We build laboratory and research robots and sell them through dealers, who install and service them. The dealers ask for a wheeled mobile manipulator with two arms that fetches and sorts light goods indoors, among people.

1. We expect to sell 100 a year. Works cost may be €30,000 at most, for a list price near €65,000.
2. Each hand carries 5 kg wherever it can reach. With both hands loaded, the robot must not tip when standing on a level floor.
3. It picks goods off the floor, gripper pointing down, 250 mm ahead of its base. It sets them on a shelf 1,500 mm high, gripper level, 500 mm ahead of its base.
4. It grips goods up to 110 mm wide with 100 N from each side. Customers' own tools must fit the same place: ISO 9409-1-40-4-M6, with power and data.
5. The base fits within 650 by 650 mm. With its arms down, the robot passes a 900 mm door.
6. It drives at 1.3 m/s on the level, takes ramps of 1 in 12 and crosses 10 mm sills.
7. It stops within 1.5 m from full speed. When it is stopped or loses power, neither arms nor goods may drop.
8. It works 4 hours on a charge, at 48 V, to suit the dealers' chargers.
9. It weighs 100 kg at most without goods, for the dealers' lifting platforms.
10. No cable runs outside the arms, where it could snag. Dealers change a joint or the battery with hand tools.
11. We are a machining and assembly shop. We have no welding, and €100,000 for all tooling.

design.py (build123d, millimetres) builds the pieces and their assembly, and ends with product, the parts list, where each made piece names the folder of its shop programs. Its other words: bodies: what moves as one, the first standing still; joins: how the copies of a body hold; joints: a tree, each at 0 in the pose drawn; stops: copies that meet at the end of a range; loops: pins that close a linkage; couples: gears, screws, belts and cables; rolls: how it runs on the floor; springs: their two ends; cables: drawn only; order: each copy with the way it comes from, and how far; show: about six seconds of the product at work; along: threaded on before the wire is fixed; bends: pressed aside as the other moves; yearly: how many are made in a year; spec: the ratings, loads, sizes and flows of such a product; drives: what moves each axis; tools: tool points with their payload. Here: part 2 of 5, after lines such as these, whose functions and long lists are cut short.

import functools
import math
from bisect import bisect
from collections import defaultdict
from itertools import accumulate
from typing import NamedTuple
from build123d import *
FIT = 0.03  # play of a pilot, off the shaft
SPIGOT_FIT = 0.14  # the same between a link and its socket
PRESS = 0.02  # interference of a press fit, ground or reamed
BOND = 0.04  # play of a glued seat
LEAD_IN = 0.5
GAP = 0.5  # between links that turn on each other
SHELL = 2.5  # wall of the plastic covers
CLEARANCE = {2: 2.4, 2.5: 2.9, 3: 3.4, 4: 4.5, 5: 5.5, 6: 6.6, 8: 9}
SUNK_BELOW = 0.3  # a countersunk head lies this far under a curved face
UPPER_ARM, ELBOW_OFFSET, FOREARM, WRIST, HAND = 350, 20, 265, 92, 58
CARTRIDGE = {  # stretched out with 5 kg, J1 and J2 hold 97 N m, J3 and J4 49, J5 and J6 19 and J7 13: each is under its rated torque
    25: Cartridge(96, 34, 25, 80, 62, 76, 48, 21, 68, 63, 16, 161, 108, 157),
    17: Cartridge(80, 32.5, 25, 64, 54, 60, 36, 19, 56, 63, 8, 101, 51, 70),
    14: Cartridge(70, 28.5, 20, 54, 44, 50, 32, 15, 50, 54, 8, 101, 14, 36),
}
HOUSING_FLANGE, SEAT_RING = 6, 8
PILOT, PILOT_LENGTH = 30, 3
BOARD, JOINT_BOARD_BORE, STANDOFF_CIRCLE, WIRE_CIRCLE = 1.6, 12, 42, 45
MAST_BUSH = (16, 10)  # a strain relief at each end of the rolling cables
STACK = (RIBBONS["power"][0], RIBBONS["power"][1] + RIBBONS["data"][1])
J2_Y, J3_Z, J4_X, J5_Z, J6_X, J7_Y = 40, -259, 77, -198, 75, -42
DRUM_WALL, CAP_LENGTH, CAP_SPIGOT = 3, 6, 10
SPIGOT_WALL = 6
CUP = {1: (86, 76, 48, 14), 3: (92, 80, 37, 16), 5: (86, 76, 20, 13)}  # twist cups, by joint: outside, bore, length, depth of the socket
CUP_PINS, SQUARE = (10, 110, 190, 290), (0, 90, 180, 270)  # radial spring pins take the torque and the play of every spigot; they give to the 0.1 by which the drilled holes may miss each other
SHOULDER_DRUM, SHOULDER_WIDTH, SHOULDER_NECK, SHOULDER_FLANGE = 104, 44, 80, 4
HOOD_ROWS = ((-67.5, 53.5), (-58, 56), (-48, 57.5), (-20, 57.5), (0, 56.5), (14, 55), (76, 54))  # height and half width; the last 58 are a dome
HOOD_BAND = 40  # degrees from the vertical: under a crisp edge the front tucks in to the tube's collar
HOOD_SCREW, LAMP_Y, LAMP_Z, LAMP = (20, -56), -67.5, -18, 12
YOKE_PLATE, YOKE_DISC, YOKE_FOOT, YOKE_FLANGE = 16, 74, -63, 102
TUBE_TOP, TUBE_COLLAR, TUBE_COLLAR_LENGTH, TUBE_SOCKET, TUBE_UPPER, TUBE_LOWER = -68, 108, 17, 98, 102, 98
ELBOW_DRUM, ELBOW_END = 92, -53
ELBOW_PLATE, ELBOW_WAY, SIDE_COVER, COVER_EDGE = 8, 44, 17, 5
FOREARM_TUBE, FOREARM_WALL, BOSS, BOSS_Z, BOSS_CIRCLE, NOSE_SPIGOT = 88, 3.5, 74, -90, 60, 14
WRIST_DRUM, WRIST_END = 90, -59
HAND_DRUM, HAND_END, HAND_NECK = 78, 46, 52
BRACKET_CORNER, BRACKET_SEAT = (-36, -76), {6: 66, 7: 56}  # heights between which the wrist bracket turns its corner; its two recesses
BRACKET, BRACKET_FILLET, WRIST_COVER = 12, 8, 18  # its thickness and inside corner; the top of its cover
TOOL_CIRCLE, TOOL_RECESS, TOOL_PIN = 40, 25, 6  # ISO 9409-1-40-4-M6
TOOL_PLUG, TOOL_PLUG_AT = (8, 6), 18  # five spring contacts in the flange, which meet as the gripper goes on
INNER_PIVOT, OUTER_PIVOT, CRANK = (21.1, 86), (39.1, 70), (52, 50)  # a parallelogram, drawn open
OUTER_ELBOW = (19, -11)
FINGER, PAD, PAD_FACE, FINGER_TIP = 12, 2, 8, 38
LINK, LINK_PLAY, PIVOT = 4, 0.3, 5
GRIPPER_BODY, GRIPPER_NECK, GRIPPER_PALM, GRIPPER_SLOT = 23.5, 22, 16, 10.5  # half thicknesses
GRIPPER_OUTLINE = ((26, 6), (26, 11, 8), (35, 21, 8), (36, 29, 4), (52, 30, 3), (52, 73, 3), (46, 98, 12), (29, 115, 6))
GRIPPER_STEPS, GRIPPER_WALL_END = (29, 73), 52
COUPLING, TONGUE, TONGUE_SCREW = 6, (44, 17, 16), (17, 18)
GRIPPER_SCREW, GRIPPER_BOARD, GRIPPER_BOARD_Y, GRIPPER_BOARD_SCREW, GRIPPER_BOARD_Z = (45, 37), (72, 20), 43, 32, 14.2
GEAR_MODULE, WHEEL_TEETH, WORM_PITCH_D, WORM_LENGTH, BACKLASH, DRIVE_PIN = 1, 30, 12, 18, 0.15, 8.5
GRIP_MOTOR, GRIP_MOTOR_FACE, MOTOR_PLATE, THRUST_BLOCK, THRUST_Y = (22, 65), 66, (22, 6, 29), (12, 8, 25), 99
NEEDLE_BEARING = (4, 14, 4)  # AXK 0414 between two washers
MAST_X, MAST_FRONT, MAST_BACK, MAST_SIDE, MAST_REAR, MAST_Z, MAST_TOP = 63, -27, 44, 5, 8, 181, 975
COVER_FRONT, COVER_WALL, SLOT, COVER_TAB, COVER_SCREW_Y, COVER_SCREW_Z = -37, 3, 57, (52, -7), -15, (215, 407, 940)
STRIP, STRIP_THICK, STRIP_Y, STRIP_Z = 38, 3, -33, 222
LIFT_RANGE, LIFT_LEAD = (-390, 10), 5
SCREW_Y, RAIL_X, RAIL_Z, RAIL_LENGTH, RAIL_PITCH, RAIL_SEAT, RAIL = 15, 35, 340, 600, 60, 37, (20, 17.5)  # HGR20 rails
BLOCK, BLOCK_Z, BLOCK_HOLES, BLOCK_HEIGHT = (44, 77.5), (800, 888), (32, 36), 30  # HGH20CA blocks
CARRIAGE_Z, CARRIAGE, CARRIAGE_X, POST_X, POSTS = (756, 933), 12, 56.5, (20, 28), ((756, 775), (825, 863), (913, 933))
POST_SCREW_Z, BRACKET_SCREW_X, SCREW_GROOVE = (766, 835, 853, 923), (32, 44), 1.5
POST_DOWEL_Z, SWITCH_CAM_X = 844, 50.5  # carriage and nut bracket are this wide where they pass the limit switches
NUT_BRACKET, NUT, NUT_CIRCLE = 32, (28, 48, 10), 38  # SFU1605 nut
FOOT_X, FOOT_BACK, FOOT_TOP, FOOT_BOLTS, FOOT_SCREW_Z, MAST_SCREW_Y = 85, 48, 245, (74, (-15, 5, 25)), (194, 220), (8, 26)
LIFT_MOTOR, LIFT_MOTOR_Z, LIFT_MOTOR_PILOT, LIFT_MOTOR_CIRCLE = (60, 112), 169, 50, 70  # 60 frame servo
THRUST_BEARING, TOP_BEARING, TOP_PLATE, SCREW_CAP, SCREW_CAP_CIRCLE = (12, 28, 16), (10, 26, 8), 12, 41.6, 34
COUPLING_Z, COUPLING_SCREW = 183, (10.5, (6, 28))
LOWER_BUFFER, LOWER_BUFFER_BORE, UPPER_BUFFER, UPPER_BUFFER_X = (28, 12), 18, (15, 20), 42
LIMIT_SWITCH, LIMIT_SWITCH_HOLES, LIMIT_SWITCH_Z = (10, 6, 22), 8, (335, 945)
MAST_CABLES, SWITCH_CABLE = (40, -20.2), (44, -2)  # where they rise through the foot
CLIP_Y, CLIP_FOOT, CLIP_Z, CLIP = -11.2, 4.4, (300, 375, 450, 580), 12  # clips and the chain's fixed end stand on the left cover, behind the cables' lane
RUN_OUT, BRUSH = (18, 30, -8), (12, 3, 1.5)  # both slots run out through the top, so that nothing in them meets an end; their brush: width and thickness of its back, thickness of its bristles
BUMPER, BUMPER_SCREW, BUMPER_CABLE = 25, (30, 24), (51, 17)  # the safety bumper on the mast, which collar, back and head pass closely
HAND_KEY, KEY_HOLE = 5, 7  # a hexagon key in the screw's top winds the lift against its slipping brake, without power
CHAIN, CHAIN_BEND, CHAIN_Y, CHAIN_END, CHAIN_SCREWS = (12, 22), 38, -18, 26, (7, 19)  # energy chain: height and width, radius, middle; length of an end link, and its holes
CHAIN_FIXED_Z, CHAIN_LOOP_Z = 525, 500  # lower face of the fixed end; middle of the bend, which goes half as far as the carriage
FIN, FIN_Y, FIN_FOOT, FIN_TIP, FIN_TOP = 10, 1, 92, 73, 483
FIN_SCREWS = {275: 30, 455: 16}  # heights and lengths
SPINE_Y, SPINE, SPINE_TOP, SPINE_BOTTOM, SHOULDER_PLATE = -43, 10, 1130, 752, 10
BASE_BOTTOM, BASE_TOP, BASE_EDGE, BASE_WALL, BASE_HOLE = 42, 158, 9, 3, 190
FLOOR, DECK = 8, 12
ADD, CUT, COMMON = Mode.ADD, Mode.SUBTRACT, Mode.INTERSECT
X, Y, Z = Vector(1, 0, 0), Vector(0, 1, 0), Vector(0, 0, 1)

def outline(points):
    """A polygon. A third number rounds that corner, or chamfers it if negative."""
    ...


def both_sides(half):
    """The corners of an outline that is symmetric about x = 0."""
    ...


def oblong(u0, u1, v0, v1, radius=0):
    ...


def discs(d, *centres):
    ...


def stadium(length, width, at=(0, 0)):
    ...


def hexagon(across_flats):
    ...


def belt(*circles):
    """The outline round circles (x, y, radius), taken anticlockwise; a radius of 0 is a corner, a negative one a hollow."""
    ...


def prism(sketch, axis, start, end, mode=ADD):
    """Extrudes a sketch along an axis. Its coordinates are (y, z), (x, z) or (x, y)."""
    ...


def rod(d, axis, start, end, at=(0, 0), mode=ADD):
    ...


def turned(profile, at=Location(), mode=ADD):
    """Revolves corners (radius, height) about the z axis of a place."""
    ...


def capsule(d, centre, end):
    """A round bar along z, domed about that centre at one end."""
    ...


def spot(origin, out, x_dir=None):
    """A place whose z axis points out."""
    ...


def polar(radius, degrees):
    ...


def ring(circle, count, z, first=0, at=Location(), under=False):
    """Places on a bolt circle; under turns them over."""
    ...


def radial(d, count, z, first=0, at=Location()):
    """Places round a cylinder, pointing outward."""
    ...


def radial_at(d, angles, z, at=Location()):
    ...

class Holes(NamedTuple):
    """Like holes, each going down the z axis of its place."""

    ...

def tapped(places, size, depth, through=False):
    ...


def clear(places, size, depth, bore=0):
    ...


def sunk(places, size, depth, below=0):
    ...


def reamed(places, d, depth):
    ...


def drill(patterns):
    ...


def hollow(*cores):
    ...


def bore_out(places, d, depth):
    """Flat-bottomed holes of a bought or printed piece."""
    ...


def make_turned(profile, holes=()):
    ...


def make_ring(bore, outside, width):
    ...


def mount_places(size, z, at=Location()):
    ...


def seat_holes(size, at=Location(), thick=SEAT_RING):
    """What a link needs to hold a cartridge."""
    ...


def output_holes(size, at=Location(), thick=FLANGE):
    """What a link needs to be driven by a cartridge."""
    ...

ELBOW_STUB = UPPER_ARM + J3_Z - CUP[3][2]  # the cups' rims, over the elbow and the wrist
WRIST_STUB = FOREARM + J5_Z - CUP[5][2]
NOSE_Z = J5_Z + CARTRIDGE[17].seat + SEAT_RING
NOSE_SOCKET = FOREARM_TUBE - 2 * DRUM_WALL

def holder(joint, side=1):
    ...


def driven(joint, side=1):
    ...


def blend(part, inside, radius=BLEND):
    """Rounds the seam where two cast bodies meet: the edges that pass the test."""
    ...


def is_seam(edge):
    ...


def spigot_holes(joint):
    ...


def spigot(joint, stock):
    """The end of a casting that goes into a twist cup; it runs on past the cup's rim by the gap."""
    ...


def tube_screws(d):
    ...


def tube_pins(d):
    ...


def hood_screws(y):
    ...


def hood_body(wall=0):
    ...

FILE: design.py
def hood_band(wall):
    bottom, lean = HOOD_ROWS[0][0], math.radians(HOOD_BAND)
    r = TUBE_COLLAR / 2 + 1 - wall / math.cos(lean)
    turned([(0, bottom), (r, bottom), (r + 30 * math.tan(lean), bottom + 30), (r + 30 * math.tan(lean), 90), (0, 90)], Rot(0, 0, 90), COMMON)


def make_hood(side, front):
    """A cheek of the shoulder. The shoulder housing swings in the slot between the two."""
    way, cheek, bottom = -1 if front else 1, SHOULDER_WIDTH / 2 + 1, HOOD_ROWS[0][0]
    slot = outline([(-80, -59), (0, -59), (0, -21), (80, -21), (80, 90), (-80, 90)])
    with BuildPart() as room:
        add(hood_body(SHELL))
        if front:
            hood_band(SHELL)
        prism(oblong(-80, 80, -80, 80), "z", bottom - 5, bottom + SHELL, CUT)
        with BuildPart(mode=CUT):  # the cheek's inner wall
            prism(oblong(-80, 80, 5, 90), "y", 0, way * (cheek + 2))
            rod(CARTRIDGE[25].ring + 5, "y", 0, way * (cheek + 2), mode=CUT)
        for place in hood_screws(0):
            rod(9, "y", J2_Y + GAP if front else J2_Y + YOKE_PLATE, way * 80, (place.position.X, place.position.Z), CUT)
    with BuildPart() as part:
        add(hood_body())
        if front:
            hood_band(0)
        add(room.part, mode=CUT)
        prism(slot, "y", -cheek, cheek, CUT)
        rod(YOKE_FLANGE + 0.6, "z", bottom - 1, YOKE_FOOT + 0.3, mode=CUT)
        prism(oblong(-80, 80, way * 0.1, way * 80), "z", bottom - 1, 90, COMMON)
        if front:
            for place in hood_screws(0):
                rod(9, "y", 1, -1, (place.position.X, place.position.Z))
                rod(9, "y", J2_Y + GAP, 1, (place.position.X, place.position.Z))
                rod(9, "y", -1, -cheek - 1, (place.position.X, place.position.Z))
            bore_out(hood_screws(J2_Y + GAP), 4, 8)  # heat-set inserts
            rod(LAMP, "y", -50, -80, (0, LAMP_Z), CUT)
        else:
            bore_out(hood_screws(80), CLEARANCE[3], 80 - J2_Y)
            bore_out(hood_screws(80), 6.2, 80 - J2_Y - YOKE_PLATE - SHELL)
        if side < 0:
            mirror(about=Plane.YZ, mode=Mode.REPLACE)
    return part.part


def make_lamp():
    return make_turned([(0, 0), (LAMP / 2 - 0.05, 0, 1), (LAMP / 2 - 0.05, -6), (0, -6)])


# ---- upper arm
def upper_tube_profile():
    seat, collar, end, bore = J3_Z + CARTRIDGE[17].seat, TUBE_TOP - TUBE_COLLAR_LENGTH, J3_Z + 1, CARTRIDGE[17].housing / 2
    return [(TUBE_SOCKET / 2, TUBE_TOP, -LEAD_IN), (TUBE_COLLAR / 2, TUBE_TOP, -LEAD_IN), (TUBE_COLLAR / 2, collar, -1.5), (TUBE_UPPER / 2, collar), (TUBE_LOWER / 2, end, -1), (TUBE_LOWER / 2 - 3.5, end, -LEAD_IN),
            (TUBE_LOWER / 2 - 3.5, seat), (bore, seat, -LEAD_IN), (bore, seat + SEAT_RING), (TUBE_LOWER / 2 - 2, seat + SEAT_RING), (TUBE_UPPER / 2 - 2.5, collar), (TUBE_SOCKET / 2, collar)]


def upper_tube_holes():
    wall = (TUBE_COLLAR - TUBE_SOCKET) / 2
    return [*seat_holes(17, holder(3)), sunk(tube_screws(TUBE_COLLAR), 4, wall, SUNK_BELOW), Holes(tube_pins(TUBE_COLLAR), 4, wall + 1)]


def make_upper_tube():
    return make_turned(upper_tube_profile(), upper_tube_holes())


# ---- drums: elbow, wrist and hand housings. Each is measured down its cartridge's axis to the cap
DRUMS = {"elbow": (4, 17, ELBOW_DRUM, ELBOW_END - J4_X), "wrist": (6, 17, WRIST_DRUM, WRIST_END - J6_X), "hand": (7, 14, HAND_DRUM, J7_Y - HAND_END)}


def cap_screws(drum, d, side=1):
    joint, _, _, end = DRUMS[drum]
    return radial(d, 3, end + CAP_SPIGOT / 2, 180, holder(joint, side))


def drum_cores(drum, stock):
    """The rooms of the reducer and of the motor."""
    joint, size, outside, end = DRUMS[drum]
    room, bore, seat = outside / 2 - DRUM_WALL, CARTRIDGE[size].housing / 2 - stock, CARTRIDGE[size].seat
    with BuildPart() as front:
        turned([(0, 20), (room, 20), (room, stock - seat), (bore, stock - seat, 0 if stock else -LEAD_IN), (bore, -seat - SEAT_RING), (0, -seat - SEAT_RING)], holder(joint))
    with BuildPart() as rear:
        turned([(0, end - 20), (room, end - 20), (room, -seat - SEAT_RING), (0, -seat - SEAT_RING)], holder(joint))
    return front.part, rear.part


def drum_rim(drum):
    return -GAP if drum == "elbow" else -2 * GAP


def drum_barrel(drum):
    (joint, _, outside, end), rim = DRUMS[drum], drum_rim(drum)
    turned([(0, rim), (outside / 2, rim), (outside / 2, end), (0, end)], holder(joint) * Rot(0, 0, 170))


def drum_holes(drum, side=1):
    joint, size, outside, _ = DRUMS[drum]
    return [*seat_holes(size, holder(joint, side)), sunk(cap_screws(drum, outside, side), 3, DRUM_WALL, SUNK_BELOW - 0.1)]


def cap_profile(drum):
    r = DRUMS[drum][2] / 2
    spigot_r = r - DRUM_WALL - 0.15
    return [(0, CAP_LENGTH), (r, CAP_LENGTH, 5), (r, 0), (spigot_r, 0), (spigot_r, -CAP_SPIGOT, -LEAD_IN), (spigot_r - 4.5, -CAP_SPIGOT), (spigot_r - 4.5, CAP_LENGTH - 1.5), (0, CAP_LENGTH - 1.5)]


def cap_holes(drum):
    return [tapped(radial(DRUMS[drum][2] - 2 * DRUM_WALL - 0.3, 3, -CAP_SPIGOT / 2), 3, 4.5, through=True)]


def make_cap(drum):
    return make_turned(cap_profile(drum), cap_holes(drum))


def stub_core(joint):
    with BuildPart() as part:
        capsule(CUP[joint][1] - 2 * SPIGOT_WALL, 0, 100) if joint == 3 else rod(CUP[joint][1] - 2 * SPIGOT_WALL, "z", 0, 100)
    return part.part


@functools.cache
def elbow_body(stock):
    with BuildPart() as part:
        drum_barrel("elbow")
        capsule(CUP[3][1] + 2, 0, ELBOW_STUB - GAP)
        blend(part, is_seam)
        spigot(3, stock)
    return part.part


def elbow_housing_holes(side):
    return [*drum_holes("elbow", side), *spigot_holes(3)]


def make_elbow_housing(side):
    with BuildPart() as part:
        add(elbow_body(0))
        hollow(*drum_cores("elbow", 0), stub_core(3))
        if side < 0:
            mirror(about=Plane.YZ, mode=Mode.REPLACE)
        drill(elbow_housing_holes(side))
    return part.part


def wrist_body(stock):
    with BuildPart() as part:
        drum_barrel("wrist")
        rod(CUP[5][1] + 2, "z", 0, WRIST_STUB - GAP)
        spigot(5, stock)
    return part.part


def wrist_housing_holes():
    return [*drum_holes("wrist"), *spigot_holes(5)]


def make_wrist_housing():
    with BuildPart() as part:
        add(wrist_body(0))
        hollow(*drum_cores("wrist", 0), stub_core(5))
        drill(wrist_housing_holes())
    return part.part


TOOL_FACE = Pos(0, 0, -HAND) * Rot(180, 0, 0)


def hand_body(stock):
    with BuildPart() as part:
        drum_barrel("hand")
        rod(HAND_NECK, "z", 0, -HAND - stock)
        blend(part, is_seam)
    return part.part


def hand_core(stock):
    r, way, deep = TOOL_RECESS / 2 - stock, 10, 8
    with BuildPart() as part:
        turned([(0, 20), *([(r, 20)] if stock else [(r + LEAD_IN, 20), (r + LEAD_IN, 0), (r, -LEAD_IN)]), (r, stock - deep), (way, stock - deep), (way, -HAND), (0, -HAND)], TOOL_FACE)
        rod(HAND_DRUM - 2 * DRUM_WALL, "y", -HAND, HAND, mode=CUT)
    return part.part


def hand_housing_holes():
    return [*drum_holes("hand"), tapped(ring(TOOL_CIRCLE, 4, 0, 45, TOOL_FACE), 6, 12), reamed(ring(TOOL_CIRCLE, 1, 0, 0, TOOL_FACE), TOOL_PIN - PRESS, 7),
            Holes(ring(2 * TOOL_PLUG_AT, 1, 0, 270, TOOL_FACE), TOOL_PLUG[0], HAND - HAND_DRUM / 2 + DRUM_WALL + 1)]


def make_hand_housing():
    with BuildPart() as part:
        add(hand_body(0))
        hollow(*drum_cores("hand", 0), hand_core(0))
        drill(hand_housing_holes())
    return part.part


# ---- elbow plate and its cover: the origin lies on the elbow's axis, and the forearm's boss at BOSS_AT
BOSS_AT = (ELBOW_OFFSET, BOSS_Z)
BOSS_REACH, BOSS_LEAN = math.hypot(*BOSS_AT), math.degrees(math.atan2(ELBOW_OFFSET, -BOSS_Z))
BOSS_SCREWS, BOSS_DOWELS = (0, 45, 135, 180, 225, 315), (90, 270)
ELBOW_COVER_SCREWS = [(side * 26, -BOSS_REACH / 2 + 2) for side in (1, -1)]


def boss_places(angles, at):
    return [at * Pos(*polar(BOSS_CIRCLE / 2, angle)) for angle in angles]


def elbow_plate_outline():
    return belt((0, 0, ELBOW_DRUM / 2 - SHELL), (*BOSS_AT, BOSS / 2 - SHELL))


def elbow_plate_holes():
    boss = Pos(*BOSS_AT, ELBOW_PLATE)
    return [*output_holes(17, thick=ELBOW_PLATE), clear(boss_places(BOSS_SCREWS, boss), 4, ELBOW_PLATE), reamed(boss_places(BOSS_DOWELS, boss), 4.02, ELBOW_PLATE + 1),
            tapped([Rot(0, 0, BOSS_LEAN) * Pos(*at, ELBOW_PLATE) for at in ELBOW_COVER_SCREWS], 3, ELBOW_PLATE, through=True)]


def make_elbow_plate():
    with BuildPart() as part:
        prism(elbow_plate_outline(), "z", 0, ELBOW_PLATE)
        prism(discs(PILOT), "z", 0, ELBOW_PLATE, CUT)
        prism(discs(ELBOW_WAY, BOSS_AT), "z", 0, ELBOW_PLATE, CUT)  # way for the cable
        drill(elbow_plate_holes())
    return part.part


def make_elbow_cover():
    def shape(less):
        return belt((0, 0, ELBOW_DRUM / 2 - less), (0, -BOSS_REACH, BOSS / 2 - less))

    with BuildPart() as part:
        prism(shape(0), "z", 0.3, SIDE_COVER)
        fillet(part.edges().group_by(Axis.Z)[-1], COVER_EDGE - 1)
        with BuildPart(mode=CUT) as room:
            prism(shape(SHELL - 0.4), "z", 0, SIDE_COVER - 2)
            fillet(room.edges().group_by(Axis.Z)[-1], COVER_EDGE - 3)
            prism(discs(10, *ELBOW_COVER_SCREWS), "z", ELBOW_PLATE, SIDE_COVER, CUT)
        drill([sunk([Pos(*at, SIDE_COVER) for at in ELBOW_COVER_SCREWS], 3, SIDE_COVER - ELBOW_PLATE)])
    return part.part


# ---- forearm
BOSS_FACE = spot((J4_X, 0, BOSS_Z), X, Y)


def nose_screws(d):
    return radial(d, 8, NOSE_Z + NOSE_SPIGOT / 2, 22.5)


def nose_pins(d):
    return radial_at(d, SQUARE, NOSE_Z + NOSE_SPIGOT / 2)


def forearm_cores(stock):
    r, socket = FOREARM_TUBE / 2 - FOREARM_WALL, NOSE_SOCKET / 2
    with BuildPart() as tube:
        capsule(2 * r, BOSS_Z - 1, NOSE_Z - 20)
        if not stock:
            turned([(0, NOSE_Z), (socket + LEAD_IN, NOSE_Z), (socket, NOSE_Z + LEAD_IN), (socket, NOSE_Z + NOSE_SPIGOT + 1), (0, NOSE_Z + NOSE_SPIGOT + 1)])
    with BuildPart() as boss:
        rod(BOSS - 2 * FOREARM_WALL, "x", 0, J4_X + 20, (0, BOSS_Z))
        for angle in BOSS_SCREWS + BOSS_DOWELS:  # lugs
            prism(Pos(0, BOSS_Z) * Rot(0, 0, angle) * stadium(20, 10, (BOSS_CIRCLE / 2 + 5, 0)), "x", 0, J4_X + 20, CUT)
    return tube.part, boss.part


def forearm_body(stock):
    with BuildPart() as part:
        capsule(FOREARM_TUBE, BOSS_Z - 1, NOSE_Z - stock)
        rod(BOSS, "x", 0, J4_X + stock, (0, BOSS_Z))
        blend(part, is_seam)
    return part.part


def forearm_head_holes():
    return [tapped(boss_places(BOSS_SCREWS, BOSS_FACE), 4, 10), reamed(boss_places(BOSS_DOWELS, BOSS_FACE), 4 - PRESS, 9), sunk(nose_screws(FOREARM_TUBE), 3, DRUM_WALL, SUNK_BELOW - 0.1),
            Holes(nose_pins(FOREARM_TUBE), 3, DRUM_WALL + 1)]


def make_forearm_head():
    with BuildPart() as part:
        add(forearm_body(0))
        hollow(*forearm_cores(0))
        drill(forearm_head_holes())
    return part.part


def forearm_nose_profile():
    seat, end, r, bore = NOSE_Z - SEAT_RING, J5_Z + 1, (NOSE_SOCKET - SPIGOT_FIT) / 2, CARTRIDGE[17].housing / 2
    return [(r - 5, NOSE_Z + NOSE_SPIGOT), (r, NOSE_Z + NOSE_SPIGOT, -LEAD_IN), (r, NOSE_Z), (FOREARM_TUBE / 2, NOSE_Z, -0.3), (CUP[5][0] / 2, end, -LEAD_IN), (CUP[5][0] / 2 - 2.5, end, -LEAD_IN),
            (CUP[5][0] / 2 - 2.5, seat), (bore, seat, -LEAD_IN), (bore, NOSE_Z + 3), (r - 5, NOSE_Z + 3)]


def forearm_nose_holes():
    return [tapped(mount_places(17, -CARTRIDGE[17].seat, holder(5)), 3, SEAT_RING + 1.5), tapped(nose_screws(NOSE_SOCKET - SPIGOT_FIT), 3, 5, through=True), Holes(nose_pins(NOSE_SOCKET - SPIGOT_FIT), 3, 6)]


def make_forearm_nose():
    return make_turned(forearm_nose_profile(), forearm_nose_holes())


# ---- wrist bracket and its cover: from the output of J6 round a corner to the output of J7
def bracket_blank(thick, less=0, edge=0):
    """Both legs, as thick as that from the two output faces, with an outline less by that much and its edge rounded."""
    (top, bottom), drum, hand = BRACKET_CORNER, WRIST_DRUM / 2 - less, HAND_DRUM / 2 - less
    side = belt((0, 0, drum), (-drum - 6, top - less + 6, -6), (-90, top - less, 0), (-90, -150, 0), (J7_Y - less, -150, 0), (J7_Y - less + 6, bottom + less - 6, -6))
    front = belt((0, -WRIST, hand), (J6_X - 8, bottom + less - 6, -6), (130, bottom + less, 0), (130, 60, 0), (J6_X + less - 1, 60, 0), (J6_X + less - 7, top - less + 6, -6))
    with BuildPart() as part:
        prism(outline([(-50, J7_Y - thick), (J6_X + thick, J7_Y - thick, thick), (J6_X + thick, 50), (-50, 50)]), "z", -140, 50)
        for sketch, axis, start, end in ((side, "x", -60, J6_X + thick), (front, "y", 60, J7_Y - thick)):
            with BuildPart(mode=COMMON) as leg:
                prism(sketch, axis, start, end)
                if edge:
                    fillet(leg.faces().sort_by(Axis.X if axis == "x" else Axis.Y)[-1 if axis == "x" else 0].edges(), edge)
    return part.part


def inside_corner(thick, fillet_radius=0):
    prism(outline([(-70, J7_Y - thick), (J6_X + thick, J7_Y - thick, fillet_radius), (J6_X + thick, 70), (-70, 70)]), "z", -160, 70, CUT)


def bracket_casting():
    """Heat-treated to T6. Its neck bears 31 MPa under the payload, 82 at the rated torque of J6 and 112 at its peak."""
    with BuildPart() as part:
        add(bracket_blank(BRACKET))
        inside_corner(-GAP, BRACKET_FILLET)
    return part.part


def wrist_cover_screws(side, height):
    return [*[spot((side * (J6_X + height), y, z), X * side) for y, z in ((0, 37), (4, -37))], *[spot((side * x, J7_Y - height, -WRIST - z), -Y) for x, z in ((-30, 0), (40, 2))]]


def wrist_bracket_holes(side):
    return [*output_holes(17, driven(6, side), BRACKET), *output_holes(14, driven(7, side), BRACKET), tapped(wrist_cover_screws(side, BRACKET), 3, BRACKET + GAP, through=True)]


def make_wrist_bracket(side):
    with BuildPart() as part:
        add(bracket_casting())
        for joint, seat in BRACKET_SEAT.items():
            turned([(0, -GAP), (seat / 2, -GAP), (seat / 2, 0), (PILOT / 2 + LEAD_IN, 0), (PILOT / 2, LEAD_IN), (PILOT / 2, BRACKET), (0, BRACKET)], driven(joint), CUT)
        if side < 0:
            mirror(about=Plane.YZ, mode=Mode.REPLACE)
        drill(wrist_bracket_holes(side))
    return part.part


def make_wrist_cover(side):
    with BuildPart() as room:
        add(bracket_blank(WRIST_COVER - 2, 2, COVER_EDGE - 2))
        bore_out(wrist_cover_screws(1, WRIST_COVER), 8, WRIST_COVER)
    with BuildPart() as part:
        add(bracket_blank(WRIST_COVER, 0, COVER_EDGE))
        add(room.part, mode=CUT)
        inside_corner(BRACKET, BRACKET)
        drill([sunk(wrist_cover_screws(1, WRIST_COVER), 3, WRIST_COVER - BRACKET)])
        if side < 0:
            mirror(about=Plane.YZ, mode=Mode.REPLACE)
    return part.part


# ================================================================ gripper: x across, y toward the tips, z through the links
CRANK_LENGTH, CRANK_ANGLE = math.hypot(*CRANK), math.degrees(math.atan2(CRANK[1], CRANK[0]))
KNUCKLE = (OUTER_PIVOT[0] - INNER_PIVOT[0], OUTER_PIVOT[1] - INNER_PIVOT[1])
GRIPPER_TRAVEL = math.degrees(math.acos((PAD_FACE - INNER_PIVOT[0]) / CRANK_LENGTH)) - CRANK_ANGLE  # until the pads meet
WORM_ANGLE = math.asin(GEAR_MODULE / WORM_PITCH_D)
WORM_LEAD = math.pi * GEAR_MODULE / math.cos(WORM_ANGLE)
WHEEL_RADIUS = WHEEL_TEETH * WORM_LEAD / (2 * math.pi)
WHEEL_FACE = FINGER + 2 * LINK_PLAY
TOOTH_PHASE = 90 / WHEEL_TEETH  # a quarter pitch from the drive pin, so that one wheel serves both sides of the worm
WORM_HUB_Y, WORM_Y = GRIP_MOTOR_FACE + MOTOR_PLATE[1] + 0.5, INNER_PIVOT[1] - WORM_LENGTH / 2 + 2
WORM_AXIS = Rot(-90, 0, 0)
MOTOR_ROOM, MOTOR_TAIL = GRIP_MOTOR[0] + 2, GRIP_MOTOR_FACE - GRIP_MOTOR[1] - 0.5  # the recess in the coupling: across, and its floor


def coupling_holes():
    across = WORM_AXIS
    return [clear(ring(TOOL_CIRCLE, 4, COUPLING, 45, across), 6, COUPLING), Holes(ring(2 * TOOL_PLUG_AT, 1, COUPLING, 270, across), TOOL_PLUG[0], COUPLING + 0.5),
            reamed(ring(TOOL_CIRCLE, 1, 0, 0, across, under=True), TOOL_PIN + 0.02, COUPLING + 1), clear([Pos(side * TONGUE_SCREW[0], TONGUE_SCREW[1], TONGUE[2] / 2) for side in (1, -1)], 4, TONGUE[2])]


def coupling_profile():
    r, spigot_r = HAND_NECK / 2, (TOOL_RECESS - FIT) / 2
    return [(0, -3.5), (spigot_r, -3.5, -LEAD_IN), (spigot_r, 0), (r, 0, -LEAD_IN), (r, COUPLING + TONGUE[1]), (0, COUPLING + TONGUE[1])]


def tongue_outlines():
    """Two lugs; the tail of the gear motor lies between them."""
    return [oblong(*sorted((side * MOTOR_ROOM / 2, side * TONGUE[0] / 2)), -TONGUE[2] / 2, TONGUE[2] / 2, 1) for side in (1, -1)]


def make_gripper_coupling():
    with BuildPart() as part:
        turned(coupling_profile(), WORM_AXIS)
        rod(HAND_NECK + 2, "y", COUPLING, COUPLING + TONGUE[1], mode=CUT)
        for lug in tongue_outlines():
            prism(lug, "y", COUPLING, COUPLING + TONGUE[1])
        rod(MOTOR_ROOM - 1, "y", MOTOR_TAIL, COUPLING, mode=CUT)
        drill(coupling_holes())
    return part.part


def gripper_outline():
    return outline(both_sides([*GRIPPER_OUTLINE, (0, 110, 60)]))


def gripper_steps():
    """Neck and palm lie lower than the body between them: each outline, and its height."""
    return [(oblong(-60, 60, -20, GRIPPER_STEPS[0]), GRIPPER_NECK), (oblong(-60, 60, GRIPPER_STEPS[1], 125), GRIPPER_PALM)]


def gripper_pockets():
    """What is milled out of a half from its split face: each outline, and its depth."""
    floor, end, tongue, board = GRIPPER_NECK - 2, GRIPPER_WALL_END, COUPLING + TONGUE[1], GRIPPER_BOARD[0] / 2 + 2.5
    return [(oblong(-TONGUE[0] / 2 - 0.2, TONGUE[0] / 2 + 0.2, 0, tongue + 6), TONGUE[2] / 2),
            (oblong(-60, 60, end, 125), GRIPPER_SLOT),
            (oblong(-11.5, 11.5, end - 8, GRIP_MOTOR_FACE + 4, 3.5), GRIP_MOTOR[0] / 2 + 0.5),
            (seat_pocket(THRUST_BLOCK, THRUST_Y, 0.05), THRUST_BLOCK[2] / 2 + 0.05),
            (seat_pocket(MOTOR_PLATE, GRIP_MOTOR_FACE, 0.05), MOTOR_PLATE[2] / 2 + 0.05),
            (oblong(-board, board, GRIPPER_BOARD_Y - GRIPPER_BOARD[1] / 2 - 0.5, end + 2, 3.5), GRIPPER_BOARD_Z),
            (outline(both_sides([(21.5, -4), (21.5, 12.6, 3.5), (MOTOR_ROOM / 2, 12.6, 2), (MOTOR_ROOM / 2, tongue + 1.5, 2), (27, tongue + 1.5, 3.5), (27, end + 2, 3.5)])), floor)]


def seat_pocket(block, y, play=0):
    return oblong(-block[0] / 2 - play, block[0] / 2 + play, y - play, y + block[1] + play, 2 + play)


def gripper_half_holes():
    (x, y), (tx, ty), over = GRIPPER_SCREW, TONGUE_SCREW, Rot(180, 0, 0)
    pivots = [Pos(side * px, py, GRIPPER_SLOT) * over for px, py in (INNER_PIVOT, OUTER_PIVOT) for side in (1, -1)]
    return [clear([Pos(x, y, GRIPPER_BODY)], 4, GRIPPER_BODY, GRIPPER_BODY - GRIPPER_NECK + 5), clear([Pos(tx, ty, GRIPPER_NECK)], 4, GRIPPER_NECK - TONGUE[2] / 2, 5),
            tapped([Pos(-x, y, 0) * over], 4, 10), tapped([Pos(-tx, ty, TONGUE[2] / 2) * over], 4, 7),
            tapped([Pos(side * GRIPPER_BOARD_SCREW, GRIPPER_BOARD_Y, GRIPPER_BOARD_Z) * over for side in (1, -1)], 2.5, 4.5), reamed(pivots, PIVOT - PRESS, GRIPPER_BODY - GRIPPER_SLOT + 1)]


def make_gripper_half():
    with BuildPart() as part:
        prism(gripper_outline(), "z", 0, GRIPPER_BODY)
        for step, height in gripper_steps():
            prism(step, "z", height, GRIPPER_BODY, CUT)
        for pocket, depth in gripper_pockets():
            prism(pocket, "z", 0, depth, CUT)
        drill(gripper_half_holes())
    return part.part


def motor_plate_holes():
    face = WORM_AXIS * Pos(0, 0, GRIP_MOTOR_FACE + MOTOR_PLATE[1])
    return [reamed([face], 10, MOTOR_PLATE[1] + 1), clear(ring(16, 2, 0, 90, face), 2, MOTOR_PLATE[1])]


def make_motor_plate():
    with BuildPart() as part:
        prism(seat_pocket(MOTOR_PLATE, GRIP_MOTOR_FACE), "z", -MOTOR_PLATE[2] / 2, MOTOR_PLATE[2] / 2)
        drill(motor_plate_holes())
    return part.part


def thrust_block_holes():
    return [reamed([spot((0, THRUST_Y, 0), -Y)], NEEDLE_BEARING[0], THRUST_BLOCK[1] + 1)]


def make_thrust_block():
    """Bears the worm's journal, and through the needle bearing the 1,000 N with which a full grip pushes it."""
    with BuildPart() as part:
        prism(seat_pocket(THRUST_BLOCK, THRUST_Y), "z", -THRUST_BLOCK[2] / 2, THRUST_BLOCK[2] / 2)
        drill(thrust_block_holes())
    return part.part


def make_tool_contact():
    """Socket or plug; z = 0 lies in the face of the flange."""
    return make_turned([(0, 0), ((TOOL_PLUG[0] - BOND) / 2, 0, -0.3), ((TOOL_PLUG[0] - BOND) / 2, -TOOL_PLUG[1]), (0, -TOOL_PLUG[1])])


def make_grip_motor():
    """z = 0 is its mounting face."""
    with BuildPart() as part:
        turned([(0, -GRIP_MOTOR[1]), (GRIP_MOTOR[0] / 2, -GRIP_MOTOR[1], -1), (GRIP_MOTOR[0] / 2, 0), (5 - FIT / 2, 0), (5 - FIT / 2, 2), (2.03, 2), (2.03, -8), (3, -8), (3, -10.1), (0, -10.1)])
        bore_out(ring(16, 2, 0, 90), 2, 5)
    return part.part


def make_grip_motor_shaft():
    with BuildPart() as part:
        turned([(0, -10.05), (2.95, -10.05), (2.95, -8.05), (1.99, -8.05), (1.99, 14, -0.3), (0, 14)])
        prism(oblong(1.5, 3, -3, 3), "z", 6, 14, CUT)
    return part.part


def worm_profile():
    """The blank: z = 0 lies at the open end of its hub. Both ends are chamfered to the root, so that the thread leaves no feather edge."""
    tip, start, collar = WORM_PITCH_D / 2 + GEAR_MODULE, WORM_Y - WORM_HUB_Y, THRUST_Y - NEEDLE_BEARING[2] - FIT - WORM_HUB_Y
    end, journal, far = start + WORM_LENGTH - 4, (NEEDLE_BEARING[0] - FIT) / 2, THRUST_Y + THRUST_BLOCK[1] - 2 - WORM_HUB_Y
    return [(2, 0), (4.6, 0, -0.3), (4.6, start), (tip, start + 2.4), (tip, end - 2.5), (4.5, end), (4.5, collar), (journal, collar), (journal, far, -0.3), (0, far), (0, 10.2), (2, 9)]


def worm_holes():
    return [tapped(radial(9.2, 1, 3.2), 3, 3.3, through=True)]


def make_worm():
    """One right-hand start at 4.8 degrees, so that it should hold the grip without current; against shaking the motor still needs a brake. A gap lies toward +x level with the wheels' axes."""
    slope, root, tip = math.tan(math.radians(20)), WORM_PITCH_D / 2 - 1.25 * GEAR_MODULE, WORM_PITCH_D / 2 + GEAR_MODULE + 0.2
    first = INNER_PIVOT[1] - WORM_HUB_Y - 3.5 * WORM_LEAD
    gap = [(r, way * (WORM_LEAD / 4 + (r - WORM_PITCH_D / 2) * slope)) for r, way in ((root, -1), (tip, -1), (tip, 1), (root, 1))]
    with BuildPart() as groove:
        sweep(Plane.XZ * outline(gap), Edge.make_helix(WORM_LEAD, WORM_LEAD, WORM_PITCH_D / 2), is_frenet=True)
    with BuildPart() as part:
        turned(worm_profile())
        for turn in range(6):
            add(Pos(0, 0, first + (turn + 0.5) * WORM_LEAD) * groove.part, mode=CUT)
        drill(worm_holes())
    return part.part


def worm_wheel_holes():
    return [reamed([Pos(DRIVE_PIN, 0, WHEEL_FACE / 2)], 4, WHEEL_FACE + 1)]


def make_worm_wheel():
    """+x points along its link. Tips and roots are throated, so that each tooth bears on the worm along a line: 460 MPa at the full grip."""
    pressure, r = math.atan(math.tan(math.radians(20)) / math.cos(WORM_ANGLE)), WHEEL_RADIUS
    base, tip, root = r * math.cos(pressure), r + 1.5 * GEAR_MODULE, r - 1.3 * GEAR_MODULE
    twist = math.degrees(WHEEL_FACE * math.tan(WORM_ANGLE) / r)

    def half_tooth(radius):
        angle = math.acos(min(base / radius, 1))
        return math.degrees((WORM_LEAD / 2 - BACKLASH) / (2 * r) + math.tan(pressure) - pressure - math.tan(angle) + angle)

    with BuildSketch(Plane.XY.offset(-WHEEL_FACE / 2)) as teeth:
        with BuildLine():
            for k in range(WHEEL_TEETH):
                middle = TOOTH_PHASE - twist / 2 + 360 * k / WHEEL_TEETH
                up, down = ([polar(radius, middle + way * half_tooth(radius)) for radius in (root, r - 0.1, tip)] for way in (-1, 1))
                ThreePointArc(*up)
                Line(up[-1], down[-1])
                ThreePointArc(*down)
                Line(down[0], polar(root, middle + 360 / WHEEL_TEETH - half_tooth(root)))
        make_face()
    with BuildPart() as part:
        add(Solid.extrude_linear_with_rotation(teeth.sketch.face(), (0, 0, 0), (0, 0, WHEEL_FACE), twist))
        revolve(Plane.XZ * (oblong(PIVOT, r - 0.3, -WHEEL_FACE / 2, WHEEL_FACE / 2) - discs(WORM_PITCH_D + 2.5 * GEAR_MODULE, (INNER_PIVOT[0], 0))), Axis.Z)
        revolve(Plane.XZ * discs(WORM_PITCH_D - 2 * GEAR_MODULE, (INNER_PIVOT[0], 0)), Axis.Z, mode=CUT)
        rod(PIVOT + FIT, "z", -WHEEL_FACE, WHEEL_FACE, mode=CUT)
        drill(worm_wheel_holes())
    return part.part


def inner_link_holes():
    return [reamed([Pos(0, 0, LINK)], PIVOT + FIT, LINK + 1), reamed([Pos(DRIVE_PIN, 0, LINK)], 4 - PRESS, LINK + 1), reamed([Pos(CRANK_LENGTH, 0, LINK)], PIVOT - PRESS, LINK + 1)]


def inner_link_outline():
    return belt((0, 0, 10.5), (30, 0, 10.5), (CRANK_LENGTH, 0, 6.5), (30, 0, 10.5))


def make_inner_link():
    with BuildPart() as part:
        prism(inner_link_outline(), "z", 0, LINK)
        drill(inner_link_holes())
    return part.part


def outer_link_holes():
    return [reamed([Pos(0, 0, LINK)], PIVOT + FIT, LINK + 1), reamed([Pos(*CRANK, LINK)], PIVOT - PRESS, LINK + 1)]


def outer_link_outline():
    x, y = OUTER_ELBOW
    return belt((0, 0, 5.5), (x, y, 4.5), (*CRANK, 5.5), (x - 3.2, y + 8.8, -4.5))


def make_outer_link():
    with BuildPart() as part:
        prism(outer_link_outline(), "z", 0, LINK)
        drill(outer_link_holes())
    return part.part


def finger_outline():
    """The origin lies on the inner link's pin."""
    face = PAD - PAD_FACE
    return outline([(face, -3, 5), (KNUCKLE[0] + 1, KNUCKLE[1] - 9, 5), (KNUCKLE[0] + 8, KNUCKLE[1] - 1, 5), (13, 16, 50), (face + 1.6, FINGER_TIP), (face, FINGER_TIP)])


def finger_holes():
    return [reamed([Pos(0, 0, FINGER / 2), Pos(*KNUCKLE, FINGER / 2)], PIVOT + FIT, FINGER + 1)]


def make_finger():
    with BuildPart() as part:
        prism(finger_outline(), "z", -FINGER / 2, FINGER / 2)
        drill(finger_holes())
    return part.part


def finger_pad_outline():
    return oblong(8, FINGER_TIP, -FINGER / 2, FINGER / 2, 1)


def make_finger_pad():
    with BuildPart() as part:
        prism(finger_pad_outline(), "z", 0, PAD)
    return part.part


def make_gripper_board():
    with BuildPart() as part:
        prism(oblong(-GRIPPER_BOARD[0] / 2, GRIPPER_BOARD[0] / 2, -GRIPPER_BOARD[1] / 2, GRIPPER_BOARD[1] / 2, 4), "z", 0, BOARD)
        bore_out([Pos(side * GRIPPER_BOARD_SCREW, 0, BOARD) for side in (1, -1)], 2.7, BOARD)
    return part.part

# ================================================================ lift: drawn in place, with the carriage as it stands
MAST_INNER_X, MAST_INNER_Y = MAST_X - MAST_SIDE, MAST_BACK - MAST_REAR
DECK_TOP, FLOOR_TOP = BASE_TOP - BASE_WALL, BASE_BOTTOM + FLOOR
DECK_Z, TOP_PLATE_Z = DECK_TOP - DECK, MAST_TOP - TOP_PLATE
CARRIAGE_BACK = RAIL_SEAT - BLOCK_HEIGHT
CARRIAGE_FRONT, BRACKET_Z = CARRIAGE_BACK - CARRIAGE, CARRIAGE_Z[0] - NUT_BRACKET
THRUST_Z, LOWER_STOP = FOOT_TOP - THRUST_BEARING[2], BRACKET_Z - NUT[2] + LIFT_RANGE[0]
SCREW_AXIS = Pos(0, SCREW_Y, 0)
PLUG_FLANK = [(50, -28.5, 2), (50, -7, 9.5), (MAST_INNER_X, -1, 2), (MAST_INNER_X, MAST_INNER_Y, 2)]  # of foot and top plate, inside the mast


def pairs(points):
    """Points and their mirror images in x."""
    return [(side * x, *rest) for side in (1, -1) for x, *rest in points]


def facing(way, level, points):
    """Places on a face that looks that way, by their other two coordinates."""
    k = [abs(v) for v in way].index(1)
    return [spot((*p[:k], level, *p[k:]), way) for p in points]


def flanks(x, points):
    """Places (y, z) on the two faces at plus and minus x."""
    return facing(X, x, points) + facing(-X, -x, points)


def rail_screws(y):
    return facing(-Y, y, pairs([(RAIL_X, z) for z in range(RAIL_Z + RAIL_PITCH // 2, RAIL_Z + RAIL_LENGTH, RAIL_PITCH)]))


def foot_screws(depth):
    return flanks(MAST_X - depth * MAST_SIDE, [(y, z) for y in MAST_SCREW_Y for z in FOOT_SCREW_Z]) + facing(Y, MAST_BACK - depth * MAST_REAR, pairs([(33, z) for z in FOOT_SCREW_Z]))


def top_plate_screws(x):
    return flanks(x, [(y, TOP_PLATE_Z + TOP_PLATE / 2) for y in MAST_SCREW_Y])


def cover_screws(x):
    return facing(X if x > 0 else -X, x, [(COVER_SCREW_Y, z) for z in COVER_SCREW_Z])


def strip_screws(y):
    return facing(-Y, y, pairs([(10, STRIP_Z + 12)])), facing(-Y, y, pairs([(10, TOP_PLATE_Z + TOP_PLATE / 2)]))


def switch_screws(x, heights=LIMIT_SWITCH_Z):
    return facing(X, x, [(0, z + way * LIMIT_SWITCH_HOLES / 2) for z in heights for way in (1, -1)])


def mast_outline():
    return outline(both_sides([(MAST_X, MAST_BACK, 6), (MAST_X, MAST_FRONT, 0.5), (MAST_INNER_X, MAST_FRONT, 0.5), (MAST_INNER_X, MAST_INNER_Y, 1)]))


def rail_seats():
    return [oblong(x - RAIL[0] / 2 - 0.05, x + RAIL[0] / 2 + 0.05, RAIL_Z - 8, RAIL_Z + RAIL_LENGTH + 8, 6.5) for x in (RAIL_X, -RAIL_X)]


def mast_holes():
    return [tapped(rail_screws(RAIL_SEAT), 5, MAST_BACK - RAIL_SEAT, through=True), sunk(switch_screws(MAST_X), 3, MAST_SIDE),
            sunk(foot_screws(0), 6, MAST_REAR), sunk(top_plate_screws(MAST_X), 5, MAST_SIDE), clear(cover_screws(MAST_X) + cover_screws(-MAST_X), 5, MAST_SIDE),
            tapped(flanks(MAST_X, [(FIN_Y, z) for z in FIN_SCREWS]), 3, MAST_SIDE, through=True)]


def make_mast():
    with BuildPart() as part:
        prism(mast_outline(), "z", MAST_Z, MAST_TOP)
        for seat in rail_seats():
            prism(seat, "y", MAST_INNER_Y, RAIL_SEAT, CUT)
        drill(mast_holes())
    return part.part


def mast_cover_outline(side):
    (tab, end), edge, corner = COVER_TAB, SLOT / 2, MAST_FRONT - 3.5
    corners = [(edge, COVER_FRONT, 1), (MAST_X, corner, 1.5), (MAST_X, MAST_FRONT, 0.5), (MAST_INNER_X, MAST_FRONT, 0.4), (MAST_INNER_X, end, 0.5), (tab, end, 0.5), (tab, corner + 1, 1), (edge, COVER_FRONT + COVER_WALL, 1)]
    return outline([(side * x, y, r) for x, y, r in corners])


def fixed_end_screws(x):
    return facing(X, x, [(CLIP_Y, CHAIN_FIXED_Z + z) for z in CHAIN_SCREWS])


def clip_screws(x, heights=CLIP_Z):
    return facing(X, x, [(CLIP_Y, z) for z in heights])


def moving_end_screws(y):
    return facing(-Y, y, [(-CHAIN_BEND, CARRIAGE_Z[0] + z) for z in CHAIN_SCREWS])


def mast_cover_holes(side):
    tab = MAST_INNER_X - COVER_TAB[0]
    return [tapped(cover_screws(side * MAST_INNER_X), 5, tab, through=True), *[sunk(fixed_end_screws(MAST_INNER_X) + clip_screws(MAST_INNER_X), 3, tab)] * (side > 0)]


def make_mast_cover(side):
    with BuildPart() as part:
        prism(mast_cover_outline(side), "z", MAST_Z, MAST_TOP)
        drill(mast_cover_holes(side))
    return part.part


def slot_strip_holes():
    return [sunk(sum(strip_screws(STRIP_Y - STRIP_THICK), []), 3, STRIP_THICK)]


def slot_strip_outline():
    return oblong(-STRIP / 2, STRIP / 2, STRIP_Z, MAST_TOP, 1)


def make_slot_strip():
    with BuildPart() as part:
        prism(slot_strip_outline(), "y", STRIP_Y - STRIP_THICK, STRIP_Y)
        drill(slot_strip_holes())
    return part.part


def mast_plug_outline():
    """What fills the mast at its foot."""
    return outline(both_sides([(SLOT / 2 - 1, STRIP_Y, 5), *PLUG_FLANK]))


def foot_flange_outline():
    return outline(both_sides([(FOOT_X - 11, COVER_FRONT, 5), (FOOT_X, COVER_FRONT + 14, 5), (FOOT_X, FOOT_BACK - 14, 5), (FOOT_X - 11, FOOT_BACK, 5)]))


def foot_bolts(z):
    return facing(Z, z, pairs([(FOOT_BOLTS[0], y) for y in FOOT_BOLTS[1]]))


def lift_motor_screws(z):
    return ring(LIFT_MOTOR_CIRCLE, 4, z, 45, SCREW_AXIS, under=True)


def foot_bores():
    """Diameter, from and to: motor pilot, room for the coupling, shoulder and bearing seat."""
    return [(LIFT_MOTOR_PILOT, LIFT_MOTOR_Z, LIFT_MOTOR_Z + 3.5), (34, LIFT_MOTOR_Z, THRUST_Z - 7), (25, THRUST_Z - 7, FOOT_TOP), (THRUST_BEARING[1], THRUST_Z, FOOT_TOP)]


def motor_channel():
    return oblong(-LIFT_MOTOR[0] / 2 - 1, LIFT_MOTOR[0] / 2 + 1, COVER_FRONT - 12, FOOT_BACK + 12)


def foot_bushes():
    return [Pos(*MAST_CABLES, FOOT_TOP) * Rot(0, 0, 90)]


def mast_foot_holes():
    return [clear(foot_bolts(MAST_Z), 8, MAST_Z - DECK_TOP), tapped(ring(SCREW_CAP_CIRCLE, 6, FOOT_TOP, 0, SCREW_AXIS), 3, 8), Holes(foot_bushes(), MAST_BUSH[0], FOOT_TOP - DECK_TOP + 1),
            tapped(lift_motor_screws(LIFT_MOTOR_Z), 5, 8.3), Holes([Pos(*SWITCH_CABLE, FOOT_TOP)], 10, FOOT_TOP - DECK_TOP + 1), tapped(foot_screws(1), 6, 13), tapped(strip_screws(STRIP_Y)[0], 3, 8),
            Holes(coupling_screws(STRIP_Y, Pos(0, 0, COUPLING_Z)), 7, 43)]  # through the last a key reaches the coupling


def make_mast_foot():
    with BuildPart() as part:
        prism(foot_flange_outline(), "z", DECK_TOP, MAST_Z)
        prism(mast_plug_outline(), "z", MAST_Z, FOOT_TOP)
        prism(motor_channel(), "z", DECK_TOP, LIFT_MOTOR_Z, CUT)
        for d, start, end in foot_bores():
            rod(d, "z", start, end, (0, SCREW_Y), CUT)
        drill(mast_foot_holes())
    return part.part


def screw_cap_profile():
    top = LOWER_STOP - LOWER_BUFFER[1] - FOOT_TOP
    return [(11, 0, -0.3), (SCREW_CAP / 2, 0, -LEAD_IN), (SCREW_CAP / 2, 6, -LEAD_IN), (14, 6), (14, top, -LEAD_IN), (11, top, -0.3)]


def screw_cap_holes():
    return [clear(ring(SCREW_CAP_CIRCLE, 6, 0, under=True), 3, 6)]


def make_screw_cap():
    return make_turned(screw_cap_profile(), screw_cap_holes())


def make_lower_buffer():
    return make_ring(LOWER_BUFFER_BORE, *LOWER_BUFFER)


def buffer_places(z):
    return facing(-Z, z, pairs([(UPPER_BUFFER_X, CARRIAGE_BACK - CARRIAGE / 2)]))


def bumper_screws(z):
    return facing(-Z, z, pairs([BUMPER_SCREW]))


def top_plate_outline():
    inner, outer, floor = RUN_OUT
    return outline(both_sides([(inner, STRIP_Y, 1), (inner, floor, 5.5), (outer, floor, 5.5), (outer, STRIP_Y + 1, 2), *PLUG_FLANK]))


def top_plate_holes():
    return [tapped(buffer_places(TOP_PLATE_Z), 4, 8), clear(bumper_screws(TOP_PLATE_Z), 4, TOP_PLATE), Holes(facing(-Z, TOP_PLATE_Z, [BUMPER_CABLE]), 4.5, TOP_PLATE + 0.5),
            Holes(facing(-Z, TOP_PLATE_Z, [(0, SCREW_Y)]), KEY_HOLE, TOP_PLATE + 0.5), tapped(top_plate_screws(MAST_INNER_X), 5, 9), tapped(strip_screws(STRIP_Y)[1], 3, 8)]


def top_plate_bores():
    """The bearing floats: its seat is 1.5 deeper than it sits."""
    return [(TOP_BEARING[1], TOP_BEARING[2] + 1.5), (TOP_BEARING[1] - 4, TOP_BEARING[2] + 2.5)]


def make_top_plate():
    with BuildPart() as part:
        prism(top_plate_outline(), "z", TOP_PLATE_Z, MAST_TOP)
        for d, depth in top_plate_bores():
            rod(d, "z", TOP_PLATE_Z, TOP_PLATE_Z + depth, (0, SCREW_Y), CUT)
        drill(top_plate_holes())
    return part.part


def block_screws(y):
    return facing(-Y, y, pairs([(RAIL_X + i * BLOCK_HOLES[0] / 2, z + j * BLOCK_HOLES[1] / 2) for z in BLOCK_Z for i in (1, -1) for j in (1, -1)]))


def post_screws(y, heights=POST_SCREW_Z):
    return facing(-Y, y, pairs([(sum(POST_X) / 2, z) for z in heights]))


def bracket_screws(z):
    return facing(-Z, z, pairs([(x, CARRIAGE_BACK - CARRIAGE / 2) for x in BRACKET_SCREW_X]))


def carriage_outline():
    bottom, top = CARRIAGE_Z
    return outline(both_sides([(CARRIAGE_X, bottom, 2), (CARRIAGE_X, top - 20, 2), (SWITCH_CAM_X, top - 12, 10), (SWITCH_CAM_X, top, 2)]))


def carriage_posts():
    return [oblong(*sorted(side * x for x in POST_X), *heights, 1) for side in (1, -1) for heights in POSTS]


def screw_groove():
    return oblong(-9, 9, CARRIAGE_Z[0] - 10, CARRIAGE_Z[1] + 10)


def carriage_holes():
    return [clear(block_screws(CARRIAGE_FRONT), 5, CARRIAGE, 5.5), tapped(post_screws(SPINE_Y), 4, 13), reamed(post_screws(SPINE_Y, [POST_DOWEL_Z]), 4 - PRESS, 9), tapped(moving_end_screws(CARRIAGE_FRONT), 3, 7),
            tapped(bracket_screws(CARRIAGE_Z[0]), 5, 10)]


def make_carriage():
    with BuildPart() as part:
        prism(carriage_outline(), "y", CARRIAGE_FRONT, CARRIAGE_BACK)
        for post in carriage_posts():
            prism(post, "y", SPINE_Y, CARRIAGE_FRONT)
        prism(screw_groove(), "y", CARRIAGE_BACK - SCREW_GROOVE, CARRIAGE_BACK, CUT)
        drill(carriage_holes())
    return part.part


def nut_screws(z):
    return [SCREW_AXIS * Pos(*polar(NUT_CIRCLE / 2, angle), z) * Rot(180, 0, 0) for angle in (-45, 0, 45, 135, 180, 225)]


def nut_bracket_outline():
    return outline(both_sides([(SWITCH_CAM_X, CARRIAGE_FRONT, 2), (SWITCH_CAM_X, CARRIAGE_BACK + 2, 2), (24, CARRIAGE_BACK + 6, 6.5), (24, SCREW_Y + 20, 6)]))


def nut_bracket_holes():
    return [tapped(nut_screws(BRACKET_Z), 5, 12), clear(bracket_screws(BRACKET_Z), 5, NUT_BRACKET)]


def make_nut_bracket():
    with BuildPart() as part:
        prism(nut_bracket_outline(), "z", BRACKET_Z, CARRIAGE_Z[0])
        rod(NUT[0], "z", BRACKET_Z, CARRIAGE_Z[0], (0, SCREW_Y), CUT)
        drill(nut_bracket_holes())
    return part.part


# ---- bought parts of the lift
def rail_section(play=0):
    half, high = RAIL[0] / 2 + play, RAIL[1] + play
    return outline(both_sides([(half, 0), (half, -5), (half - 2.5, -7.5), (half - 2.5, -10.5), (half, -13), (half, -high, -1.5)]))


def make_rail():
    """y = 0 lies on its seat."""
    holes = facing(-Y, -RAIL[1], [(0, z) for z in range(RAIL_PITCH // 2, RAIL_LENGTH, RAIL_PITCH)])
    with BuildPart() as part:
        prism(rail_section(), "z", 0, RAIL_LENGTH)
        bore_out(holes, 6, RAIL[1])
        bore_out(holes, 9.5, 8.5)
    return part.part


def block_holes():
    return facing(-Y, -BLOCK_HEIGHT, pairs([(BLOCK_HOLES[0] / 2, j * BLOCK_HOLES[1] / 2) for j in (1, -1)]))


def make_rail_block():
    with BuildPart() as part:
        prism(oblong(-BLOCK[0] / 2, BLOCK[0] / 2, -BLOCK_HEIGHT, -4.6, -1), "z", -BLOCK[1] / 2, BLOCK[1] / 2)
        prism(rail_section(0.04), "z", -BLOCK[1], BLOCK[1], CUT)
        bore_out(block_holes(), 5, 6.5)
    return part.part


def make_ball_screw():
    top, journal, tip = TOP_PLATE_Z, (THRUST_BEARING[0] + PRESS / 2) / 2, (TOP_BEARING[0] + PRESS / 2) / 2
    with BuildPart() as part:
        turned([(0, THRUST_Z - 27), (5, THRUST_Z - 27, -LEAD_IN), (5, THRUST_Z - 11), (6, THRUST_Z - 11, -LEAD_IN), (6, THRUST_Z), (journal, THRUST_Z), (journal, FOOT_TOP), (8, FOOT_TOP),
                (8, top - 1), (7, top - 1), (7, top), (tip, top), (tip, top + TOP_BEARING[2], -LEAD_IN), (0, top + TOP_BEARING[2])])
        prism(hexagon(HAND_KEY), "z", top + TOP_BEARING[2], top + 2, CUT)
    return part.part


def make_ball_nut():
    """z = 0 lies on the bracket."""
    with BuildPart() as part:
        turned([(8.03, -NUT[2]), (NUT[1] / 2, -NUT[2]), (NUT[1] / 2, 0), ((NUT[0] - FIT) / 2, 0), ((NUT[0] - FIT) / 2, NUT_BRACKET - 1, -LEAD_IN), (8.03, NUT_BRACKET - 1)])
        prism(oblong(-30, 30, -20, 20), "z", -NUT[2], NUT_BRACKET, COMMON)
        bore_out([SCREW_AXIS.inverse() * place for place in nut_screws(-NUT[2])], CLEARANCE[5], NUT[2])
    return part.part


def make_lock_nut():
    with BuildPart() as part:
        prism(hexagon(17), "z", -6, -1)
        rod(16, "z", -1, 0)
        rod(THRUST_BEARING[0], "z", -6, 0, mode=CUT)
    return part.part


def coupling_screws(y, at=Location()):
    return [at * place for place in facing(-Y, y, [(COUPLING_SCREW[0], z) for z in COUPLING_SCREW[1]])]


def make_lift_coupling():
    with BuildPart() as part:
        turned([(7, 0), (15, 0, -LEAD_IN), (15, 12), (13, 12), (13, 22), (15, 22), (15, 34, -LEAD_IN), (5, 34), (5, 17), (7, 17)])
        for z in COUPLING_SCREW[1]:  # the slits of its two clamping hubs
            prism(oblong(0, 16, -0.5, 0.5), "z", z - 8, z + 8, CUT)
        bore_out(coupling_screws(-16), 6, 12)
        bore_out(coupling_screws(-4), CLEARANCE[3], 4)
        bore_out(coupling_screws(0), 3, 16)
    return part.part


def make_lift_motor():
    """z = 0 is its mounting face."""
    half, length = LIFT_MOTOR[0] / 2, LIFT_MOTOR[1]
    with BuildPart() as part:
        prism(oblong(-half, half, -half, half, 4), "z", -7, 0)
        prism(oblong(-half, half, -half, half, -18), "z", -length, -7)
        prism(oblong(-10, 10, -half - 3, -half), "z", -75, -57)  # socket
        turned([(0, 0), ((LIFT_MOTOR_PILOT - FIT) / 2, 0), ((LIFT_MOTOR_PILOT - FIT) / 2, 3, -LEAD_IN), (0, 3)])
        turned([(0, 3), (7.03, 3), (7.03, -20), (9, -20), (9, -25), (0, -25)], mode=CUT)
        bore_out(ring(LIFT_MOTOR_CIRCLE, 4, 0, 45), CLEARANCE[5], 7)
    return part.part


def make_lift_motor_shaft():
    return make_turned([(0, -24.95), (8.95, -24.95), (8.95, -20.05), (7, -20.05), (7, 30, -LEAD_IN), (0, 30)])


def chain_link(x, z):
    """An end link of the energy chain."""
    high, wide = CHAIN
    prism(oblong(x - high / 2, x + high / 2, CHAIN_Y - wide / 2, CHAIN_Y + wide / 2, 1), "z", z, z + CHAIN_END)
    prism(oblong(x - high / 2 + 2, x + high / 2 - 2, CHAIN_Y - wide / 2 + 2, CHAIN_Y + wide / 2 - 2), "z", z, z + CHAIN_END, CUT)


def make_fixed_chain_end():
    """The cables rise in front of its foot."""
    with BuildPart() as part:
        chain_link(CHAIN_BEND, CHAIN_FIXED_Z)
        prism(oblong(CHAIN_BEND + CHAIN[0] / 2, COVER_TAB[0], CLIP_Y - CLIP_FOOT / 2, CLIP_Y + CLIP_FOOT / 2), "z", CHAIN_FIXED_Z, CHAIN_FIXED_Z + CHAIN_END)
        bore_out(fixed_end_screws(COVER_TAB[0]), 3, 9)
    return part.part


def make_cable_clip():
    """Holds the rising cables flat on the cover's tab."""
    tab, inner, front = COVER_TAB[0], COVER_TAB[0] - STACK[1] - 0.3, MAST_CABLES[1] - STACK[0] / 2 - 0.3
    with BuildPart() as part:
        prism(oblong(inner - 1.2, tab, front - 1, CLIP_Y + CLIP_FOOT / 2, 0.5), "z", -CLIP / 2, CLIP / 2)
        prism(oblong(inner, tab, front, CLIP_Y - CLIP_FOOT / 2), "z", -CLIP / 2, CLIP / 2, CUT)
        bore_out(clip_screws(tab, [0]), 3, STACK[1] + 1.5)
    return part.part


def make_slot_brush():
    """Lies behind the strip and closes both slots. The carriage's posts part its bristles as they go; it is drawn parted where they stand."""
    (back, thick, bristles), low, high, reach = BRUSH, FOOT_TOP + 1, TOP_PLATE_Z - 1, SLOT / 2 - 0.2
    with BuildPart() as part:
        prism(oblong(-reach, reach, low, high), "y", STRIP_Y + 0.5, STRIP_Y + 0.5 + bristles)
        for side in (1, -1):
            prism(oblong(side * STRIP / 2, side * SLOT, CARRIAGE_Z[0] - 4, CARRIAGE_Z[1] + 4), "y", STRIP_Y, STRIP_Y + thick, CUT)
        prism(oblong(-back / 2, back / 2, low, high), "y", STRIP_Y, STRIP_Y + thick)
    return part.part


def make_mast_bumper():
    """Foam over a contact mat on a base plate. It trips at 40 N and then gives 15 more; from full speed the lift stands within 7."""
    front, floor = STRIP_Y - STRIP_THICK, RUN_OUT[2]
    with BuildPart() as part:
        prism(outline(both_sides([(STRIP / 2, front, 1), (STRIP / 2, floor, 4), (SLOT / 2, floor, 4), (SLOT / 2, COVER_FRONT, 1), (MAST_X, MAST_FRONT - 3.5, 1.5), (MAST_X, MAST_BACK, 6)])), "z", MAST_TOP, MAST_TOP + BUMPER)
        rod(KEY_HOLE, "z", MAST_TOP, MAST_TOP + BUMPER, (0, SCREW_Y), CUT)
        bore_out(bumper_screws(MAST_TOP), 4, 6)
    return part.part
